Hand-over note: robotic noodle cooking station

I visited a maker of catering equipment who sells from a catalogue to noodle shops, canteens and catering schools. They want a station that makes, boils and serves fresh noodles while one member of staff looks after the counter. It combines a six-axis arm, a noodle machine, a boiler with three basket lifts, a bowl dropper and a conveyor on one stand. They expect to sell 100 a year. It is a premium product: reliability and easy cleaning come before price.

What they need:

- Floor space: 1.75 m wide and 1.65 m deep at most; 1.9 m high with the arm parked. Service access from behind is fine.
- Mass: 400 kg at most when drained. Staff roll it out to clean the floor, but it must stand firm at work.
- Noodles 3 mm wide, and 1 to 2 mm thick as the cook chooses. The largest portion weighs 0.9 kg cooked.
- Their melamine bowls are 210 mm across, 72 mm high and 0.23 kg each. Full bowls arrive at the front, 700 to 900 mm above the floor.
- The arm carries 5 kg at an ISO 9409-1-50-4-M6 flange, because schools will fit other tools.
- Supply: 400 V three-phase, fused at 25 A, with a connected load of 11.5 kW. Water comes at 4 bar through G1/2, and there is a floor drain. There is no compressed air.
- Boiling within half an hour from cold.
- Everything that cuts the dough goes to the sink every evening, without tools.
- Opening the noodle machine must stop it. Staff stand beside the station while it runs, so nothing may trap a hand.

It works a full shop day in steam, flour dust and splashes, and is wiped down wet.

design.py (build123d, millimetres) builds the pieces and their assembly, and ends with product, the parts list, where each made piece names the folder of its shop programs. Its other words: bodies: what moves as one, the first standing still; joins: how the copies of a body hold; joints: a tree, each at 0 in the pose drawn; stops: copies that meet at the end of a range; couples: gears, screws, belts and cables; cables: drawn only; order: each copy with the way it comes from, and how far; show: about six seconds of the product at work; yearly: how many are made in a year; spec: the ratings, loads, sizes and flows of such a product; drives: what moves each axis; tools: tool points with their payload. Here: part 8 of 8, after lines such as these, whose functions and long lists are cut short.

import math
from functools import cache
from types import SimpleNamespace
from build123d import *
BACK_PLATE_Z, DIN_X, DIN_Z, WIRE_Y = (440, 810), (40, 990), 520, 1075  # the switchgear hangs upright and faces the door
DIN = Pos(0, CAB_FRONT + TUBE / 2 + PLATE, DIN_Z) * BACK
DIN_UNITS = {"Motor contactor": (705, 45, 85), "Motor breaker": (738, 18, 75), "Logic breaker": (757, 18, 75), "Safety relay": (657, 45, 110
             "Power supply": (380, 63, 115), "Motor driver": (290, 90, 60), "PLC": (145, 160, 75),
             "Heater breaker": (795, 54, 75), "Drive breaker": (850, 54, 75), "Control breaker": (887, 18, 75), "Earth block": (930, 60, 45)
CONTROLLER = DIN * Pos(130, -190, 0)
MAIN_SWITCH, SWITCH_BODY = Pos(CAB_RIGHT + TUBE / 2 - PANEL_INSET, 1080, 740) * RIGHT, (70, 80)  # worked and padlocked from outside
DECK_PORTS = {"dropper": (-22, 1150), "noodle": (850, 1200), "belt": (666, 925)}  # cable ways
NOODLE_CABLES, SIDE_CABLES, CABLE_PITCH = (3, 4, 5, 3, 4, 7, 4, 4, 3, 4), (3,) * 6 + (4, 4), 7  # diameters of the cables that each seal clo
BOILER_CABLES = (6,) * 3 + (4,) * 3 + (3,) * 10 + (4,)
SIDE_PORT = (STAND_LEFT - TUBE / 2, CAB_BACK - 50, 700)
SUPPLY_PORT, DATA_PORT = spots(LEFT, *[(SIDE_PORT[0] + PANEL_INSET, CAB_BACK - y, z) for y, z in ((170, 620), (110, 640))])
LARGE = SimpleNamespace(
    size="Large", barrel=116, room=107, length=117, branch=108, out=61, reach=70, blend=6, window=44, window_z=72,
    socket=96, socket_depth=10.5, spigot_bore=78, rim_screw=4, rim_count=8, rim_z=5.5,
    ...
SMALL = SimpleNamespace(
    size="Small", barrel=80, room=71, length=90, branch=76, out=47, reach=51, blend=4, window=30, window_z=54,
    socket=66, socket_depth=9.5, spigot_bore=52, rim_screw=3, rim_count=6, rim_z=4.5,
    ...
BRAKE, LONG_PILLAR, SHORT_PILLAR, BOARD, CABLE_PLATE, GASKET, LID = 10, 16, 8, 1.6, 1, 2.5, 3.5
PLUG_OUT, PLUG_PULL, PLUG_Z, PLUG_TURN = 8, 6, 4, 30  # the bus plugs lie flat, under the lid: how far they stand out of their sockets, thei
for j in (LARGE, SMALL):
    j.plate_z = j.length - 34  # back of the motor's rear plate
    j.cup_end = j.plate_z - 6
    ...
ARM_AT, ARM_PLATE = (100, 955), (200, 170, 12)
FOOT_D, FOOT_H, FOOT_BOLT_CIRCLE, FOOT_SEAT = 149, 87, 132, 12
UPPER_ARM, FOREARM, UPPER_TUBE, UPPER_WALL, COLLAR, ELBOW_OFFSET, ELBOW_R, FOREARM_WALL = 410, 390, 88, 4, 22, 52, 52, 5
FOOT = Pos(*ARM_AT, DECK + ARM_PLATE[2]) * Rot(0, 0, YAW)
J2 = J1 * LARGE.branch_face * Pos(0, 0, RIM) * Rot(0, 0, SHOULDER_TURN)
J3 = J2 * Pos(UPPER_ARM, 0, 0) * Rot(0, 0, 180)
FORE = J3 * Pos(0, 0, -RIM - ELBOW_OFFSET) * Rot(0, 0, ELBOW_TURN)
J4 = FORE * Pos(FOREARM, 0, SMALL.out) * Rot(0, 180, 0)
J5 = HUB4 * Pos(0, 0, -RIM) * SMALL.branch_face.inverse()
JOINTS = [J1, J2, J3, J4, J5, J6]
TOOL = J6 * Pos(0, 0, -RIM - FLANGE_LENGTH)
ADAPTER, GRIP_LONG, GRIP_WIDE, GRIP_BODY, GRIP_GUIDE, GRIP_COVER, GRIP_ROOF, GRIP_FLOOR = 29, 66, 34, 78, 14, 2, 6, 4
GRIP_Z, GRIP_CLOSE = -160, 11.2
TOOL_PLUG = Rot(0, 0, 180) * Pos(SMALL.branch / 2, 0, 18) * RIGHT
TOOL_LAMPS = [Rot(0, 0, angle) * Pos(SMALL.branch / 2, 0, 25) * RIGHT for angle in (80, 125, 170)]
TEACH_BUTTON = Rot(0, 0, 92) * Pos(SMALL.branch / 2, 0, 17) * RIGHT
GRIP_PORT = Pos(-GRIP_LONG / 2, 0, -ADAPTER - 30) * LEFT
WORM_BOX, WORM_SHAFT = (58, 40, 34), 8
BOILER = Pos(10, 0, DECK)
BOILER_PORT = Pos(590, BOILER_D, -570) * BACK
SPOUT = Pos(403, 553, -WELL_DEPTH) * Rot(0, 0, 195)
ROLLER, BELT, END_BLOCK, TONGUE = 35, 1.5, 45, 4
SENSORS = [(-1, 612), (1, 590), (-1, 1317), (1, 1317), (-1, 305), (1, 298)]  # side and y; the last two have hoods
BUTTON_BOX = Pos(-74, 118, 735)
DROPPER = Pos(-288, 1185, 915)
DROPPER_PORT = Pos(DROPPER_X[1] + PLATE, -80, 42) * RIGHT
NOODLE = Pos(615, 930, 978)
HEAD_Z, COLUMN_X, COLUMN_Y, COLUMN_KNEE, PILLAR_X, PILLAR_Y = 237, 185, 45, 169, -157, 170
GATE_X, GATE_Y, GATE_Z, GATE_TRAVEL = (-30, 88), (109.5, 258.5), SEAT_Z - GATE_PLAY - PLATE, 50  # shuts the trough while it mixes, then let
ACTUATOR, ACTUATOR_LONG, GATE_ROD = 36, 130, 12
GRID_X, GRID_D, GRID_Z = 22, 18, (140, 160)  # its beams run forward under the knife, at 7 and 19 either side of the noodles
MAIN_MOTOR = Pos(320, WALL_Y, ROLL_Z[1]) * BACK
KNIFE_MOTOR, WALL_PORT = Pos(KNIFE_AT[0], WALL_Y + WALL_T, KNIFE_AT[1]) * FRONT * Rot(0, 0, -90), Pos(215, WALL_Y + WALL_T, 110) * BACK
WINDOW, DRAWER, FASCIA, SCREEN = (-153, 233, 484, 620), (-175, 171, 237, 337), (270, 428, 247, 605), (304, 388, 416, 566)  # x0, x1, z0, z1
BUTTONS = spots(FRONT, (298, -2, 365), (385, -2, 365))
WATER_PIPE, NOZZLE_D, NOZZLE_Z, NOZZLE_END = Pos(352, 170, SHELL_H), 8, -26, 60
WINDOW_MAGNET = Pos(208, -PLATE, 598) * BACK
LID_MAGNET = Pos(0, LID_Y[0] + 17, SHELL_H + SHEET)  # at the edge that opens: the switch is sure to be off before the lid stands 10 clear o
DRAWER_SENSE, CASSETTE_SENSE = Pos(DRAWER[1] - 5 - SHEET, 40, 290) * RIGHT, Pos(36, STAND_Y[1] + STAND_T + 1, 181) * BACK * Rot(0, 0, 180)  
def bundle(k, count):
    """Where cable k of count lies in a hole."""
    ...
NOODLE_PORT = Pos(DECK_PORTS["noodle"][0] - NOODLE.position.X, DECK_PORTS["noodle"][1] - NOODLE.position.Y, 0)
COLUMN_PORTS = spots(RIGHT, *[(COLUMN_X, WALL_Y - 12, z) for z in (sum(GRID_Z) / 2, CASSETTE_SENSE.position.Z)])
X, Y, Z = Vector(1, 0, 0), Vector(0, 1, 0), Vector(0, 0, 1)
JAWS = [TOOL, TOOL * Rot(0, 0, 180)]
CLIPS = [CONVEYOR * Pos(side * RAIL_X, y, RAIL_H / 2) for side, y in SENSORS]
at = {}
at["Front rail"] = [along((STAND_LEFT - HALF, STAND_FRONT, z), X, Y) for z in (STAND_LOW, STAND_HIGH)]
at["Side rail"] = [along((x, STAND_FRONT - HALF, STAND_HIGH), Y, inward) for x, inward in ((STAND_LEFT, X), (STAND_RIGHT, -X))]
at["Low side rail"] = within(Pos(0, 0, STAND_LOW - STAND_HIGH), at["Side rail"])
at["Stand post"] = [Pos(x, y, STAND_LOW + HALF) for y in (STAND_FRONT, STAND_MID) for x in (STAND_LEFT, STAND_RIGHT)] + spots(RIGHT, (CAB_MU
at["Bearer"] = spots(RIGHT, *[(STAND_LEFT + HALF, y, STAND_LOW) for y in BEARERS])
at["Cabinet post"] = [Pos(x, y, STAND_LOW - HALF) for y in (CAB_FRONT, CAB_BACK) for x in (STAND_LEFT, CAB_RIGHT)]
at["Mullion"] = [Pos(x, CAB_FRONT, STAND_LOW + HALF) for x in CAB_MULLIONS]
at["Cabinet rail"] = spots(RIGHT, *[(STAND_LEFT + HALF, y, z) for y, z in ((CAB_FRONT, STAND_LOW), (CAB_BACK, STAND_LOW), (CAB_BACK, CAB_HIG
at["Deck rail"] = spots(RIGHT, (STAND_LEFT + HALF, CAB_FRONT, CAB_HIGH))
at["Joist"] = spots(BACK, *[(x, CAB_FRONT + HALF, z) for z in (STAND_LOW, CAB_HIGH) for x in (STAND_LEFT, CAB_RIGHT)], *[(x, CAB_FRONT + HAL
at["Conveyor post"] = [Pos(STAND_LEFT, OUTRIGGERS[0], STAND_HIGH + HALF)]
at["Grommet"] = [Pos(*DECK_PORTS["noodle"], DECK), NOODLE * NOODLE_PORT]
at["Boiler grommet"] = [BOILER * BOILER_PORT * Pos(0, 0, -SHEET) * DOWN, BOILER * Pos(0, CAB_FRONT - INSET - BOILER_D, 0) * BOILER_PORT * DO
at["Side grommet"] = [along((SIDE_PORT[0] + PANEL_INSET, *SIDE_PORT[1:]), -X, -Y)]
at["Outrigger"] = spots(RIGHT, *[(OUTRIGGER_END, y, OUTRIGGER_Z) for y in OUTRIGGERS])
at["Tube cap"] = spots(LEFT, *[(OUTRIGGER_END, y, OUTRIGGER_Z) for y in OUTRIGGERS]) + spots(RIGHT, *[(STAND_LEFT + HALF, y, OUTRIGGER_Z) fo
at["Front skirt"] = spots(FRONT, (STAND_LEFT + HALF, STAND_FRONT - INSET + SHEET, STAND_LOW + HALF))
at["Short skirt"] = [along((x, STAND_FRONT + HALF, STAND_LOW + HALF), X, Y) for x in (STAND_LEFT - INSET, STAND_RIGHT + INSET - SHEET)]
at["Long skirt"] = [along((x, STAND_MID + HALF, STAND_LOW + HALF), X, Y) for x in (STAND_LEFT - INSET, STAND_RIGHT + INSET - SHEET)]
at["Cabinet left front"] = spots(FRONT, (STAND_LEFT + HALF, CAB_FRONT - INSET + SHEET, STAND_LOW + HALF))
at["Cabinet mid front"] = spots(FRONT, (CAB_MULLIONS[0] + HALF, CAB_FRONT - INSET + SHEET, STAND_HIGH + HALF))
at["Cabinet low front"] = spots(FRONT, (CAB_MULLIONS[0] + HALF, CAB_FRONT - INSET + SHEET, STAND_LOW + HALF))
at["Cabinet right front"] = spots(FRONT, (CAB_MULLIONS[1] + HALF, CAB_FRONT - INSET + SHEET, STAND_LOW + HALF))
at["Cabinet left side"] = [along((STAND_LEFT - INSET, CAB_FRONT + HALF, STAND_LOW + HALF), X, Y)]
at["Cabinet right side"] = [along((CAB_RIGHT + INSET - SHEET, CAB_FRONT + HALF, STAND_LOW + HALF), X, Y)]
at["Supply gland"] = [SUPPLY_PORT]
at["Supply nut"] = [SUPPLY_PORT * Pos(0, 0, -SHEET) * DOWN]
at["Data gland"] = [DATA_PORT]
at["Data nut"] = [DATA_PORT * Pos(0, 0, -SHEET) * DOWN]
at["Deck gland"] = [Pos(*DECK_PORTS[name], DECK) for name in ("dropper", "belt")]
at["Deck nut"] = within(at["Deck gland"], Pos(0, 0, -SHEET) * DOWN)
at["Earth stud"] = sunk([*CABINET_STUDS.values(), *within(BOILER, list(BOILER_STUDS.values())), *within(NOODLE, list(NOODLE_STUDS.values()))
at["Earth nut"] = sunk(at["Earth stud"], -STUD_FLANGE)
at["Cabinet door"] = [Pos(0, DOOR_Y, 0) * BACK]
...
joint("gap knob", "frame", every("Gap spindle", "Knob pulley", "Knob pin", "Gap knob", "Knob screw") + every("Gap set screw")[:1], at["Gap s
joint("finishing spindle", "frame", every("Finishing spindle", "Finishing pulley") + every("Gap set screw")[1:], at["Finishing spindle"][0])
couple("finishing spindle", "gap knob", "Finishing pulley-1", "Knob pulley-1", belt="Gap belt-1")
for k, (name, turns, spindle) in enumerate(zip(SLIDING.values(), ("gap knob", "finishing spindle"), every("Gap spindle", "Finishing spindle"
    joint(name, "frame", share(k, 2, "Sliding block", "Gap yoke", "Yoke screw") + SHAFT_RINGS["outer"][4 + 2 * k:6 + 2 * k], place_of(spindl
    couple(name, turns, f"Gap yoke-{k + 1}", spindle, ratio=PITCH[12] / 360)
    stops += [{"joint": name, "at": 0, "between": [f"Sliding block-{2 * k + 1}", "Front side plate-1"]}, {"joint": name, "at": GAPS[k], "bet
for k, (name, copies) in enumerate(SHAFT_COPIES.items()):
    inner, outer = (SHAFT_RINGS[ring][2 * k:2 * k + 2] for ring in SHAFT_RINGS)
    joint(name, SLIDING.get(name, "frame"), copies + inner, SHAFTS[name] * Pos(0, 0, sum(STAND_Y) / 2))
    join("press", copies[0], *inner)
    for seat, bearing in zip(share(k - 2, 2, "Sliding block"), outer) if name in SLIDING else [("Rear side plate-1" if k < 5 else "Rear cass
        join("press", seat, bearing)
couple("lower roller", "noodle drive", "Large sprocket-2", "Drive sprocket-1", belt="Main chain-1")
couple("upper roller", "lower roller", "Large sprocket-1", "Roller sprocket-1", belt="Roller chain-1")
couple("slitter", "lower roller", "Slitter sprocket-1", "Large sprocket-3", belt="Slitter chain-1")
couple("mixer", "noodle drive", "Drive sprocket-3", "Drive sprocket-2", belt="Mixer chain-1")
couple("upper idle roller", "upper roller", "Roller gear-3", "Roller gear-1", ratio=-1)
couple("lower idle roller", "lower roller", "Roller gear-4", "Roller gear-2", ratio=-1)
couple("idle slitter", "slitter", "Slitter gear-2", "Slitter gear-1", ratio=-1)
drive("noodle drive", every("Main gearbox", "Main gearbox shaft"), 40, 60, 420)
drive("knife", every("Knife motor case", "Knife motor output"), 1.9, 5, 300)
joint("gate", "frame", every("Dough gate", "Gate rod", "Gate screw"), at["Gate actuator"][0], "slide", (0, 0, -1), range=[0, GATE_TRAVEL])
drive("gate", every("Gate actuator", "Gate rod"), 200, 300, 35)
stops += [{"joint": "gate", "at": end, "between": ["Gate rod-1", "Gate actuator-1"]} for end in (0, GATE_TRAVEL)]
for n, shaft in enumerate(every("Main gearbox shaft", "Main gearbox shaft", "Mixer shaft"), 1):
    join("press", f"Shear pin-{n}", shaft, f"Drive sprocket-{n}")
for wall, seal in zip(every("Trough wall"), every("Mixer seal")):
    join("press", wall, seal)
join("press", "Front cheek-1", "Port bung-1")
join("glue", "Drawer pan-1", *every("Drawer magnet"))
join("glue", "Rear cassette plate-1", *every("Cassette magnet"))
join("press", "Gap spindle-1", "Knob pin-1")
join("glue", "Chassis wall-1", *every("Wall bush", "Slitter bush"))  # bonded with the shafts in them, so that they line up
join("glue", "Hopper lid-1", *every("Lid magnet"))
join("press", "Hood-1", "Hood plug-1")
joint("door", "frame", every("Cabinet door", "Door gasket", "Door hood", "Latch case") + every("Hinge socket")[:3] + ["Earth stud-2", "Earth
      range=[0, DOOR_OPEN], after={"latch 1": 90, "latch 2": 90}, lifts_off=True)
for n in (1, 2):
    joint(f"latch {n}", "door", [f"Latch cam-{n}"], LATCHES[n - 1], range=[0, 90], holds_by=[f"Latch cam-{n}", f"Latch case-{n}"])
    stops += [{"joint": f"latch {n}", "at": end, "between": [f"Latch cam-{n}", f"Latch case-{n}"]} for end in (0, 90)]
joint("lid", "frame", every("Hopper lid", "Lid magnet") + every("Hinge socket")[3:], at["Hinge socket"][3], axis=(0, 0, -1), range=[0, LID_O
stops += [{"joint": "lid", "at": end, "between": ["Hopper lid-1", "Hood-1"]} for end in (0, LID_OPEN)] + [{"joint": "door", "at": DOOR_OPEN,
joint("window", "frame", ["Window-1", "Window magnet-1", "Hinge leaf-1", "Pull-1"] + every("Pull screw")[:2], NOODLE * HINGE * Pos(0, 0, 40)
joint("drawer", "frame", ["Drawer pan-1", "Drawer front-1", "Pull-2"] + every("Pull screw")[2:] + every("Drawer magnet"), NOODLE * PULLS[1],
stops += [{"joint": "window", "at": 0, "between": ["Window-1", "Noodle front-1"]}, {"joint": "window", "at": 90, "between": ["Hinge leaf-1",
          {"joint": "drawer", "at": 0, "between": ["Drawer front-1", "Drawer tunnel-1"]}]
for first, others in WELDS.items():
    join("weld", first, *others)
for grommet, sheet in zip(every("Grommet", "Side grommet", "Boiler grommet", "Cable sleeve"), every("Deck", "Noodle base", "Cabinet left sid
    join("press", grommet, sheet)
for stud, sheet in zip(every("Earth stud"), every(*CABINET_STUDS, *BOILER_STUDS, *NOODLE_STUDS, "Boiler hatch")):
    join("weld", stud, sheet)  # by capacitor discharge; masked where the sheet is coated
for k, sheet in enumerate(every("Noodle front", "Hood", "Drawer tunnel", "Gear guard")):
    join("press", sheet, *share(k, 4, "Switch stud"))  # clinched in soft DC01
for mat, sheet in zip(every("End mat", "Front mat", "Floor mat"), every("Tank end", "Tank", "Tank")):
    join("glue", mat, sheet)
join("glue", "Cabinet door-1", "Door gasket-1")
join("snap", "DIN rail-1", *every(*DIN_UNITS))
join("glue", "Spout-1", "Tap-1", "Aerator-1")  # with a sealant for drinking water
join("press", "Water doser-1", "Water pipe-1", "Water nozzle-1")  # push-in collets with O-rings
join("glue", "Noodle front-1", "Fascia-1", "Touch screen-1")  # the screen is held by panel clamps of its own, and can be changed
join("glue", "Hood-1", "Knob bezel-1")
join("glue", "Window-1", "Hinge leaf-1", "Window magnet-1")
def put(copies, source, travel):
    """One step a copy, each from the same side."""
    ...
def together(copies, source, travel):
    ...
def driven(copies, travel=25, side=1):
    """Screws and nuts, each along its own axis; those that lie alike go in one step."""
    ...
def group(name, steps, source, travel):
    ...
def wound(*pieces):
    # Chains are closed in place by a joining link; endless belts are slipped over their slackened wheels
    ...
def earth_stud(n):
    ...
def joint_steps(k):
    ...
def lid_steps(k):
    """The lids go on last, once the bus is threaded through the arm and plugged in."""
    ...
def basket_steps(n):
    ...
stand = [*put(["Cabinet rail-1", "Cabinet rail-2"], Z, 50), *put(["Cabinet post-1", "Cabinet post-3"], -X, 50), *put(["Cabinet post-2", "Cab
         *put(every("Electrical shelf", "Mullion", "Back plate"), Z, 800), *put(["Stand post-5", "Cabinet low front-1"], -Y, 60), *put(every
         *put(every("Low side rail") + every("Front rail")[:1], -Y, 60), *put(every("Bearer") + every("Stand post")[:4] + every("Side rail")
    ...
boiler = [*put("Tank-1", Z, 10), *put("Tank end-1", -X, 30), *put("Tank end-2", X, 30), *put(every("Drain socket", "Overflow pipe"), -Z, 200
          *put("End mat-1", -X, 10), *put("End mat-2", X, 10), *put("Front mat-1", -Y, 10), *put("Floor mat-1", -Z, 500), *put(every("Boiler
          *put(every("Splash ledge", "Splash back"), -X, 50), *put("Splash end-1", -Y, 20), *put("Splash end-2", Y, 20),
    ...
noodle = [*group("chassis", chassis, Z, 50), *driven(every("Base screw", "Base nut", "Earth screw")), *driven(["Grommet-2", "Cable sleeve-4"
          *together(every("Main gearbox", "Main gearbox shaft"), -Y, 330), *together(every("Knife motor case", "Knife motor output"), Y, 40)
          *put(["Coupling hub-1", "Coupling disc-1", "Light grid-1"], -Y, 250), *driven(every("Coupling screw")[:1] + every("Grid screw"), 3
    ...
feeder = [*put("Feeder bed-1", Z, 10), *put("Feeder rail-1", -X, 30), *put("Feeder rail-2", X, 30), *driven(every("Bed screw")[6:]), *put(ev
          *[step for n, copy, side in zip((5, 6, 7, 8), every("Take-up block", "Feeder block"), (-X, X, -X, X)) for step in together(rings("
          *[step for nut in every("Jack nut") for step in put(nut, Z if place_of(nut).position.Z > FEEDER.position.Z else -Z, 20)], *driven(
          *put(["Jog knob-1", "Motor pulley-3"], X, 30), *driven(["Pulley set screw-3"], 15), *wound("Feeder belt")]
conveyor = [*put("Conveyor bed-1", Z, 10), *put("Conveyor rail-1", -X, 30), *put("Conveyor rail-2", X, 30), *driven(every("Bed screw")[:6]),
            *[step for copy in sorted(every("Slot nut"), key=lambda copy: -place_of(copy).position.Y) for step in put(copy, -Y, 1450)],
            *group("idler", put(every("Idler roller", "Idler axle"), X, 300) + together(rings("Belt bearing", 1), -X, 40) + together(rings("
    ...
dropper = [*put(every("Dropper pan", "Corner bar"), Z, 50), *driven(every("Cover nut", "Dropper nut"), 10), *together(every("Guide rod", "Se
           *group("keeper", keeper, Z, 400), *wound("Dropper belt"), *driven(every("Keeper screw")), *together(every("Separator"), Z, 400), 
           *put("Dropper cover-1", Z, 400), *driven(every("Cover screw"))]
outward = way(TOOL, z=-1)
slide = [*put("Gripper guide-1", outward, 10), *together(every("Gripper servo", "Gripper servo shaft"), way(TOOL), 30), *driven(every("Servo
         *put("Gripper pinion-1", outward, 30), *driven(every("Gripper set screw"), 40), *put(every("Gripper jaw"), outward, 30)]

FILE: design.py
arm = [*put(every("Foot dowel", "Arm foot"), Z, 30), *driven(every("Foot bolt"), 100), *group("J1", joint_steps(0), Z, 30), *driven(rim_screws(0)), *group("J2", joint_steps(1), way(J2), 30), *driven(rim_screws(1)),
       *group("upper arm", put(every("Arm collar")[:1] + every("Upper arm tube") + every("Arm collar")[1:], way(J2, 1, 0, 0), 40) + driven(every("Collar pin")), way(J2, 1, 0, 0), 30), *driven(rim_screws(6)),
       *group("J3", joint_steps(2), way(J2, 1, 0, 0), 30), *driven(rim_screws(7)), *put("Forearm-1", way(J3, z=-1), 30), *driven(rim_screws(2)),
       *group("J4", joint_steps(3), way(FORE, 1, 0, 0), 30), *driven(rim_screws(8)), *group("J5", joint_steps(4), way(J4, z=-1), 30), *driven(rim_screws(3)),
       *group("J6", joint_steps(5), way(J5, z=-1), 30), *driven(rim_screws(4)), *group("flange", put(every("Tool flange", "Tool converter"), way(TOOL), 40), outward, 30), *driven(rim_screws(5)), *driven(every("Tool plug", "Tool lamp", "Teach button")),
       *put(every("Flange dowel", "Gripper adapter"), outward, 30), *driven(every("Adapter screw"), 45), *put(every("Body dowel", "Gripper body"), outward, 20), *driven(every("Gripper screw"), 95), *driven(every("Gripper sleeve"), 10),
       *group("gripper slide", slide, outward, 80), *put("Gripper cover-1", outward, 30), *driven(every("Guide screw"), 30),
       *[step for k in (0, 1) for step in put(f"Gripper finger-{k + 1}", way(JAWS[k], 1, 0, 0), 30)], *driven(every("Finger screw")), *[step for k in range(6) for step in lid_steps(k)]]
door = [*put(every("Cabinet door", "Door hood"), Y, 30), *put(every("Hinge socket")[:3], X, 20), *[step for k in (0, 1) for step in together(share(k, 2, "Latch case", "Latch cam"), -Y, 20)],
        *earth_stud(2), *put("Door gasket-1", -Y, 5)]
electrics = [*put(every("Arm controller", "DIN rail"), Y, 400), *driven(every("Shelf screw")), *put(every(*DIN_UNITS), Y, 20), *earth_stud(1), *driven(every("Supply gland", "Data gland", "Deck gland")),
             *[{"put": [nut], "path": [[0, 0, -70], [0, 420, 0]]} for nut in every("Deck nut")],
             *put("Main breaker-1", X, 100), *driven(every("Main switch screw")),
             *[{"put": [nut], "path": [[70, 0, 0], [0, 250, 0]]} for nut in every("Supply nut", "Data nut")]]
order = [*stand, *driven(["Grommet-1", "Side grommet-1", "Boiler grommet-2"], 110), *electrics, *together(every("Button box", "Order button"), Z, 200), *driven(every("Box screw")),
         *together(["Belt motor case-1", "Belt motor output-1"], -X, 40), *driven(every("Belt motor screw")[:4]), *put("Motor pulley-1", X, 30), *driven(["Pulley set screw-1"], 15), *noodle,
         *put(every("Feeder spacer", "Feeder leg"), -Y, 250), *driven(every("Leg screw"), 70), *group("feeder", feeder, -Y, 400), *driven(every("Feeder front screw", "Feeder rear screw"), 70), *wound("Feeder drive belt"),
         *put("Belt guard-1", -Y, 330), *driven(every("Belt guard screw")), *[{"put": [copy], "path": [[0, 0, 70], [0, -330, 0]]} for copy in every("Pulley guard", "Pulley guard screw")],
         *group("boiler", boiler, Z, 900), *arm, *group("conveyor", conveyor, -X, 400), *driven(every("Rail screw"), 60),
         *group("dropper", dropper, -X, 400), *driven(every("Dropper bolt") + ["Cable sleeve-1"], 15),
         {"group": "door", "steps": door}, {"put": ["@door"], "path": [[0, 0, 22], [0, 80, 0]]},  # hung on its pins with the latches turned open
         *basket_steps(1), *basket_steps(2), *put("Bowl-1", -Y, 400), *put("Scrap bowl-1", -Y, 240)]


# Cables
def cable(d, finish, *legs):
    """Each leg is a body and corners on it; the corners are rounded to three diameters."""
    corners = [(body, Vector(*p)) for body, *points in legs for p in points]
    ways = [(b - a).normalized() for (_, a), (_, b) in zip(corners, corners[1:])]
    through = [(*corners[0], ways[0])]
    for (body, corner), before, after in zip(corners[1:], ways, ways[1:]):
        reach = 3 * d * math.tan(math.radians(before.get_angle(after)) / 2)
        through += [(body, corner - before * reach, before), (body, corner + after * reach, after)] if reach > 0.5 else [(body, corner, (before + after).normalized())]
    through.append((*corners[-1], ways[-1]))
    return {"d": d, "finish": finish, "through": [[body, [round(v, 2) for v in p], [round(v, 4) for v in heading]] for body, p, heading in through]}


def centre_way(k, side):
    """From a joint's board up round the encoder's ring and down its centre tube, where the cable twists."""
    j, housing = (LARGE if k < 3 else SMALL), JOINTS[k]
    low, top, lean = j.board_z + BOARD + PLUG_Z, j.lid_z - 4, 0.6 * side
    rise = [(side - j.plug_r, j.plug_y, low), (0.8 * side - j.plug_r, j.plug_y + PLUG_OUT + 2.5, low - 0.8 * side), (1.1 * side, 28, top + 1 - lean)]
    return [(HOUSING_LINK[k], *lead(housing, *rise, (1.1 * side, lean, top - lean), (0, side, j.plate_z)))]


def branch_way(k, side):
    """From a joint's board under the cable plate, down beside the motor, and out through the branch."""
    j, housing = (LARGE if k < 3 else SMALL), JOINTS[k]
    plug, low = housing * j.branch_plug, j.board_z + BOARD + PLUG_Z
    return [(HOUSING_LINK[k], point(plug, 2, side, low), point(housing, j.gap_r, side, low + 3.5), point(housing, j.gap_r, side, j.out), point(housing, j.reach, side, j.out))]


def backward(legs):
    return [(body, *points[::-1]) for body, *points in legs[::-1]]


def terminal(unit, k, lane, side=-1):
    """Screw terminal k in a unit's lower or upper row, and the cable's way to the height of its lane."""
    if unit == "Main breaker":
        under = point(MAIN_SWITCH, SWITCH_BODY[0] / 2, 20 - 14 * k, -50)
        return [under, (*under[:2], lane)]
    x, width, height = DIN_UNITS[unit]
    x, y, z = point(DIN, x - width / 2 + 5 + 6 * k, -side * 35, 0.7 * height)
    return [(x, y, z), (x, WIRE_Y, z), (x, WIRE_Y, lane)]


def lead(place, *points):
    return [point(place, *p) for p in points]


def lug(copy):
    """Where an earth wire leaves the nut or screw that clamps its ring terminal."""
    return lead(place_of(copy), (0, 4.2, 2.5), (0, 26, 24))


BLACK, GREY, RED, BLUE, EARTH = "black rubber", "grey plastic", "red plastic", "#1c2f55 plastic", "#9ac41e plastic"

WORM_LEAD = [(WORM_BOX[0] - WORM_BOX[1] / 2 + 57 + more, 0, -WORM_BOX[2] / 2) for more in (0, 20)]

# Rails, drivers and the stop circuit
#   400 V 3~ 25 A: supply lead through its gland to the main switch in the right side panel, with its padlock handle and 30 mA earth-leakage trip. Behind it three breakers:
#     B16, contactor 1, the three 3 kW heaters (13 A), which the PLC switches by the two tank probes; each has its own thermal fuse.
#     C10, contactor 2, the inverter (0.75 kW, 2 A) for the noodle drive, and the arm controller.
#     C6, the 24 V supply.
#   Earth: the supply's core goes to the earth block; from there a wire of its own to a stud on stand, boiler, noodle machine and each cover that comes off.
#   48 V from the arm controller, which limits it to 8 A steady and 15 A peak: two sleeved wires of 18 AWG (20 in the wrist) and the CAN pair, from board to board through all six joints.
#   Each board drives its motor (12 A peak large, 4 A small) and its brake (24 V by chopping), and reads the motor's optical disc and the output's magnetic ring.
#   A converter in the tool flange gives the gripper's servo 24 V at 1.5 A through the tool plug, lights the lamps and reads the teach button.
#   24 V 20 A from the power supply: C6 for PLC, safety relay and touch screen; C16 and the motor contactor for the motor driver.
#   Its channels (5 A each): lifts 1 to 3, dough gate, knife, conveyor, noodle belt, dropper.
#   It limits the lifts' current to a push of 60 N, so that a hand under a hanger stalls them.
#   The light grid under the knife holds the knife's channel off while a beam is broken, and that channel's current is limited to 40 N at the edge.
#   PLC inputs: six limit sensors, six bowl sensors, two probes, order button, start button, the gear motors' encoders. PLC outputs: tap, drain valve, water doser, contactor 1.
#   The stop button and the switches of window, lid, drawer and cassette, in series, open both channels of the safety relay. Its three contacts carry only the coils of the three contactors,
#   which drop the heaters, the drives and the motor driver; the brakes of arm and gripper close by their springs. The PLC switches the other end of contactor 1's coil.
#   Zones in the arm's controller keep the arm off itself and off the station, which its joints' own ranges would let it reach.
cables, BUS_WIRE = [], 2.8
for side, finish in ((-2.9, RED), (0, GREY), (2.9, BLACK)):
    _, y, top = point(CONTROLLER, 0, -90, 30 + side)
    legs = [[("frame", (ARM_AT[0], y, top), (ARM_AT[0], y, top + 15), (ARM_AT[0], ARM_AT[1] + side, top + 45), point(FOOT, 0, side, FOOT_H)), *backward(centre_way(0, side))],
            [*branch_way(0, side), *backward(centre_way(1, side))], [*branch_way(1, side), *backward(branch_way(2, -side))],
            [*centre_way(2, side), ("forearm", point(FORE, 0, side, 0), point(FORE, FOREARM / 2, side, 0)), *backward(branch_way(3, side))],
            [*centre_way(3, side), *backward(branch_way(4, side))], [*centre_way(4, side), *backward(branch_way(5, side))], [*centre_way(5, side), ("tool", point(TOOL, 0, side, 23))]]
    cables += [cable(BUS_WIRE, finish, *leg) for leg in legs]
for link, j, frame in zip(HOUSING_LINK, [LARGE] * 3 + [SMALL] * 3, JOINTS):
    cables += [cable(3, BLACK, (link, *lead(frame, (0, j.lead_r, j.stator_z[1]), (0, j.lead_r, j.board_z)))),
               cable(2, BLACK, (link, *lead(frame, (0, 3 - j.brake / 2, j.plate_z + BRAKE), (0, -j.brake_pads_r, j.board_z))))]
cables += [cable(3, GREY, ("tool", point(TOOL, -10, 0, TOOL_PLUG.position.Z), point(TOOL * TOOL_PLUG, z=-8))),
           cable(4, BLUE, ("tool", *lead(TOOL * TOOL_PLUG, (20, 0, 15), (40, 0, 15)), *lead(TOOL * GRIP_PORT, (0, 0, 24), (0, 0, 11 - GRIP_LONG / 2))))]
for place, (x, y, z) in zip([*TOOL_LAMPS, TEACH_BUTTON], ((3, 12.7, 21), (-8, 12.7, 21), (-10, 4, 21), (0, 12.7, 16))):
    cables += [cable(1.2, finish, ("tool", point(TOOL * Pos(0, 0, side) * place, z=-10), point(TOOL, x, y, z + side))) for side, finish in ((1, RED), (-1, BLACK))]

BOILER_LEADS = ([("Contactor", k, lead(place, (0, 0, -22), (0, 0, -60))) for k, place in enumerate(at["Heater"])]
                + [("Motor driver", k, lead(place, *WORM_LEAD)[:1]) for k, place in enumerate(at["Lift motor case"])]
                + [("PLC", k, lead(place, (0, 0, 24), (0, 0, 40 + 6 * (k % 2)))) for k, place in enumerate(at["Limit sensor"])]
                + [("PLC", 6 + k, lead(place, (0, 0, -22), (0, 0, -45))) for k, place in enumerate(at["Probe"])]
                + [("PLC", 8, lead(BOILER * Pos(SPOUT.position), (0, 10.5, -26), (0, 48, -26))), ("PLC", 9, lead(at["Drain valve"][0], (0, 75, -58), (0, 100, -58)))]
                + [("Earth block", 0, lug("Earth nut-3"))])
for k, (d, (unit, number, ends)) in enumerate(zip(BOILER_CABLES, BOILER_LEADS)):
    (dx, dz), (x, y, z) = bundle(k, len(BOILER_CABLES)), point(BOILER * BOILER_PORT)
    down = [(*ends[-1][:2], z + dz)] + [(ends[-1][0], y - 35, z + dz)] * (ends[-1][1] < y - 100)
    cables.append(cable(d, EARTH if unit == "Earth block" else BLACK, ("frame", *ends, *down, (x + dx, max(down[-1][1], y - 35), z + dz), (x + dx, WIRE_Y - 70, z + dz), *terminal(unit, number, z + dz)[::-1])))

CONVEYOR_LEADS = ([("PLC", 9 + k, lead(place, (10 * side, 6, 12), (24 * side, 6, 12))) for k, (place, (side, _)) in enumerate(zip(CLIPS, SENSORS))]
                  + [("Motor driver", 4, lead(at["Conveyor motor case"][0], WORM_LEAD[0], (WORM_LEAD[0][0] + 60, *WORM_LEAD[0][1:]))), ("PLC", 15, lead(BUTTON_BOX, (0, 34, 15), (0, 60, 15)))])
for k, (d, (unit, number, ends)) in enumerate(zip(SIDE_CABLES, CONVEYOR_LEADS)):
    (dy, dz), (x, y, z) = bundle(k, len(SIDE_CABLES)), SIDE_PORT
    lane = x - 45 - 7 * (k % 3)
    across = [(*ends[-1][:2], z + dz)] + [(lane, ends[-1][1], z + dz)] * (abs(lane - ends[-1][0]) > 30)
    last = terminal(unit, number, z + dz, 1)
    cables.append(cable(d, BLACK, ("frame", *ends, *across, (across[-1][0], y - dy, z + dz), (last[1][0], y - dy, z + dz), *last[::-1])))

HANGING = [(-1000, 170, 6), (-840, 170, 6), (-800, 170, 420), (-690, 170, 640), (-610, 170, 720), (-520, 170, 700), (-445, 170, 650), (-425, 240, 680)]  # supply and network hang out under the conveyor
for d, port, shift, inside in ((12, SUPPLY_PORT, 0, terminal("Main breaker", 0, SUPPLY_PORT.position.Z)),
                               (5, DATA_PORT, 14, [*terminal("PLC", 15, DATA_PORT.position.Z), (terminal("PLC", 15, 0)[0][0], *tuple(DATA_PORT.position)[1:])])):
    outside, (_, y, z) = [(x - shift, y + shift, z) for x, y, z in HANGING], port.position
    cables.append(cable(d, BLACK, ("frame", *outside, (outside[-1][0], y, z), *inside[::-1])))

NOODLE_LEADS = [("PLC", 18, lead(NOODLE * WATER_PIPE, (-22, 28, -20), (-110, 28, -20))), ("Motor driver", 5, lead(NOODLE * KNIFE_MOTOR, *WORM_LEAD) + lead(NOODLE * WALL_PORT, (-50, 0, 20), (0, 0, 20), (0, 0, -35))),
                ("PLC", 16, lead(NOODLE, (SCREEN[0], 24, SCREEN[2]), (SCREEN[0], 60, SCREEN[2]), (228, 60, SCREEN[2]))), ("PLC", 17, lead(NOODLE * BUTTONS[0], (0, 0, -20), (0, 0, -50), (-63, 0, -50))),
                ("Safety relay", 0, lead(NOODLE * BUTTONS[1], (0, 0, -20), (0, 0, -70), (-143, 0, -70))), ("Inverter", 0, lead(NOODLE * MAIN_MOTOR, (-28, 160, -80), (-85, 160, -80))),
                ("Motor driver", 3, lead(at["Gate actuator"][0], (0, ACTUATOR / 2, -91), (0, 50, -91))), ("Earth block", 1, lug(*every("Earth screw"))),
                ("Safety relay", 1, lead(NOODLE * WINDOW_MAGNET, (12, 0, 11.5), (12, 0, 100))), ("Motor driver", 8, lead(NOODLE * COLUMN_PORTS[0], (0, 0, GRID_X - COLUMN_X), (0, 0, 30)))]
for k, (d, (unit, number, ends)) in enumerate(zip(NOODLE_CABLES, NOODLE_LEADS)):
    (dx, dy), (x, y, z) = bundle(k, len(NOODLE_CABLES)), point(NOODLE * NOODLE_PORT)
    above = (x + dx, y + dy, ends[-1][2] - 50)
    cables.append(cable(d, EARTH if unit == "Earth block" else BLACK, ("frame", *ends, above, (x + dx, y + dy, 350 + 10 * k), *terminal(unit, number, 350 + 10 * k)[::-1])))

cables += [cable(5, BLACK, ("frame", *lead(at["Belt motor case"][0], *WORM_LEAD), (*point(at["Belt motor case"][0], *WORM_LEAD[1])[:2], 730), *terminal("Motor driver", 6, 730)[::-1])),
           cable(5, BLACK, ("frame", *lead(at["Belt motor case"][1], *WORM_LEAD), *lead(DROPPER * DROPPER_PORT, (0, -35, -26), (0, 0, -26), (0, 0, 49)), (*DECK_PORTS["dropper"], 915), (*DECK_PORTS["dropper"], 450),
                            *terminal("Motor driver", 7, 450)[::-1]))]
cables += [cable(3, BLACK, ("frame", *lead(at["Lid switch"][0] * WINDOW_MAGNET, (12, 0, 11.5), (12, 0, 30)), *lead(NOODLE, (130, LID_MAGNET.position.Y, 608), (130, 60, 608)), *lead(NOODLE * WINDOW_MAGNET, (0, 0, 40), (0, 0, 11.5))))]
cables += [cable(4, BLACK, ("frame", *lead(NOODLE * CASSETTE_SENSE, (4, 0, 8.5), (4, 0, 23)), *lead(NOODLE * COLUMN_PORTS[1], (0, 0, 20), (-105, 0, 20)), *lead(NOODLE * DRAWER_SENSE, (4, 0, 40.5), (4, 0, 8.5)))),
           cable(3, BLACK, ("frame", *lead(NOODLE * DRAWER_SENSE, (-3, 0, 8.5), (-3, 0, 30)), *lead(NOODLE * WINDOW_MAGNET, (6, 6, 30), (6, 6, 11.5))))]
cables += [cable(4, EARTH, ("frame", *lug(first), *lug(second)[::-1])) for first, second in (("Earth nut-3", "Earth nut-4"), ("Earth nut-4", "Earth nut-7"))]
cables += [cable(4, EARTH, ("frame", *lug("Earth nut-1"), (900, 1160, 175), (990, 1230, 200)), ("door", *lug("Earth nut-2")[::-1]))]
cables += [cable(4, EARTH, ("frame", *lug("Earth nut-1"), (*lug("Earth nut-1")[1][:2], 250), *terminal("Earth block", 3, 250)[::-1])),
           cable(4, EARTH, ("frame", *lug(*every("Earth screw")), *lead(NOODLE, (250, 280, 400)), *lug("Earth nut-5")[::-1])),
           cable(4, EARTH, ("frame", *lug("Earth nut-5"), *lead(NOODLE, (330, 290, 450), (300, 350, 450)), *lug("Earth nut-6")[::-1]))]
WIRING = [("Main breaker", 1, "Heater breaker", 0), ("Main breaker", 1.5, "Drive breaker", 0), ("Main breaker", 2.5, "Control breaker", 0), ("Main breaker", 3, "Earth block", 0),
          ("Heater breaker", 4, "Contactor", 0), ("Drive breaker", 4, "Contactor", -7), ("Contactor", -4, "Inverter", 2), ("Control breaker", 1, "Power supply", 0),
          ("Power supply", 2, "Motor breaker", 0), ("Motor breaker", 1, "Motor contactor", 0), ("Motor contactor", 2, "Motor driver", 0),
          ("Power supply", 3, "Logic breaker", 0), ("Logic breaker", 1, "Safety relay", 0), ("Safety relay", 4, "PLC", 0),
          ("Safety relay", 1, "Contactor", 5), ("Safety relay", 2, "Contactor", -5), ("Safety relay", 3, "Motor contactor", 4),
          ("PLC", 2, "Motor driver", 2), ("PLC", 3, "Contactor", 3), ("PLC", 4, "Inverter", 4)]
cables += [cable(4, GREY, ("frame", *terminal(a, m, 600 + 5 * k, 1), *terminal(b, n, 600 + 5 * k, 1)[::-1])) for k, (a, m, b, n) in enumerate(WIRING)]
cables += [cable(5, GREY, ("frame", *terminal(unit, number, CONTROLLER.position.Z - y), *lead(CONTROLLER, (x, y, WIRE_Y - DIN.position.Y), (x, y, 45))))
           for unit, number, x, y in (("Contactor", -6, 100, -50), ("PLC", 19, 20, -35))]


def arm_at(*angles):
    return dict(zip(AXES, angles))


def lifts_at(turn):
    return {f"lift {n} pinion": turn for n in (1, 2, 3)}


BOWL_RUN = 860
DRAINING = {25: (48.38, -1.95, -43.58), 50: (46.64, -3.45, -46.8), 75: (45.08, -5.16, -50.08), 100: (43.7, -7.1, -53.4),
            125: (42.5, -9.27, -56.76), 150: (41.5, -11.67, -60.17), 175: (40.7, -14.32, -63.61), 200: (40.1, -17.21, -67.11)}  # height of the basket: shoulder, elbow, wrist 1
show = [{"move": {**arm_at(25, 10, 15, -30, 90, 40), **lifts_at(LIFT_TURN), "noodle drive": -420, "gate": GATE_TRAVEL, "knife": 360, "feeder motor": 300, "dropper": -360}, "seconds": 1.5},
        {"move": {**arm_at(14.9, 37.5, 11.8, -40.7, 168.1, 85), **lifts_at(0), "gate": 0, "bowl": BOWL_RUN, "conveyor": 360 * BOWL_RUN / (math.pi * (ROLLER + 2 * BELT))}, "seconds": 2},
        {"move": arm_at(13.8, 46, 6.3, -37.7, 169.2, 85), "seconds": 0.4}, {"move": arm_at(12.99, 50.28, -0.69, -40.4, 170, 85), "seconds": 0.4},
        {"move": {"gripper": GRIP_CLOSE / GRIP_RATE}, "seconds": 0.3},
        *[{"move": {**arm_at(12.99, *angles, 170, 85), "basket 2": high}, "seconds": 0.18, "steady": True} for high, angles in DRAINING.items()]]

product = {
    "name": "Robotic noodle cooking station", "yearly": 100, "pieces": PIECES, "bodies": bodies, "joins": joins, "joints": joints, "couples": couples, "stops": stops, "drives": drives,
    "tools": [{"on": "Tool flange-1", "at": point(TOOL), "payload_kg": 5}], "cables": cables, "order": order, "show": show,
    "spec": {"grams": 320000,
             "volts": 400, "watts": 11500, "mates": [["Tool flange-1", "PCD 50"], ["Tap-1", "G1/2"]], "hot": {heater: 120 for heater in every("Heater")},
             "flows": [{"of": "water", "bar": 4, "in": point(at["Tap"][0], z=-30), "out": point(at["Aerator"][0], z=5), "bore": 8}]},
}
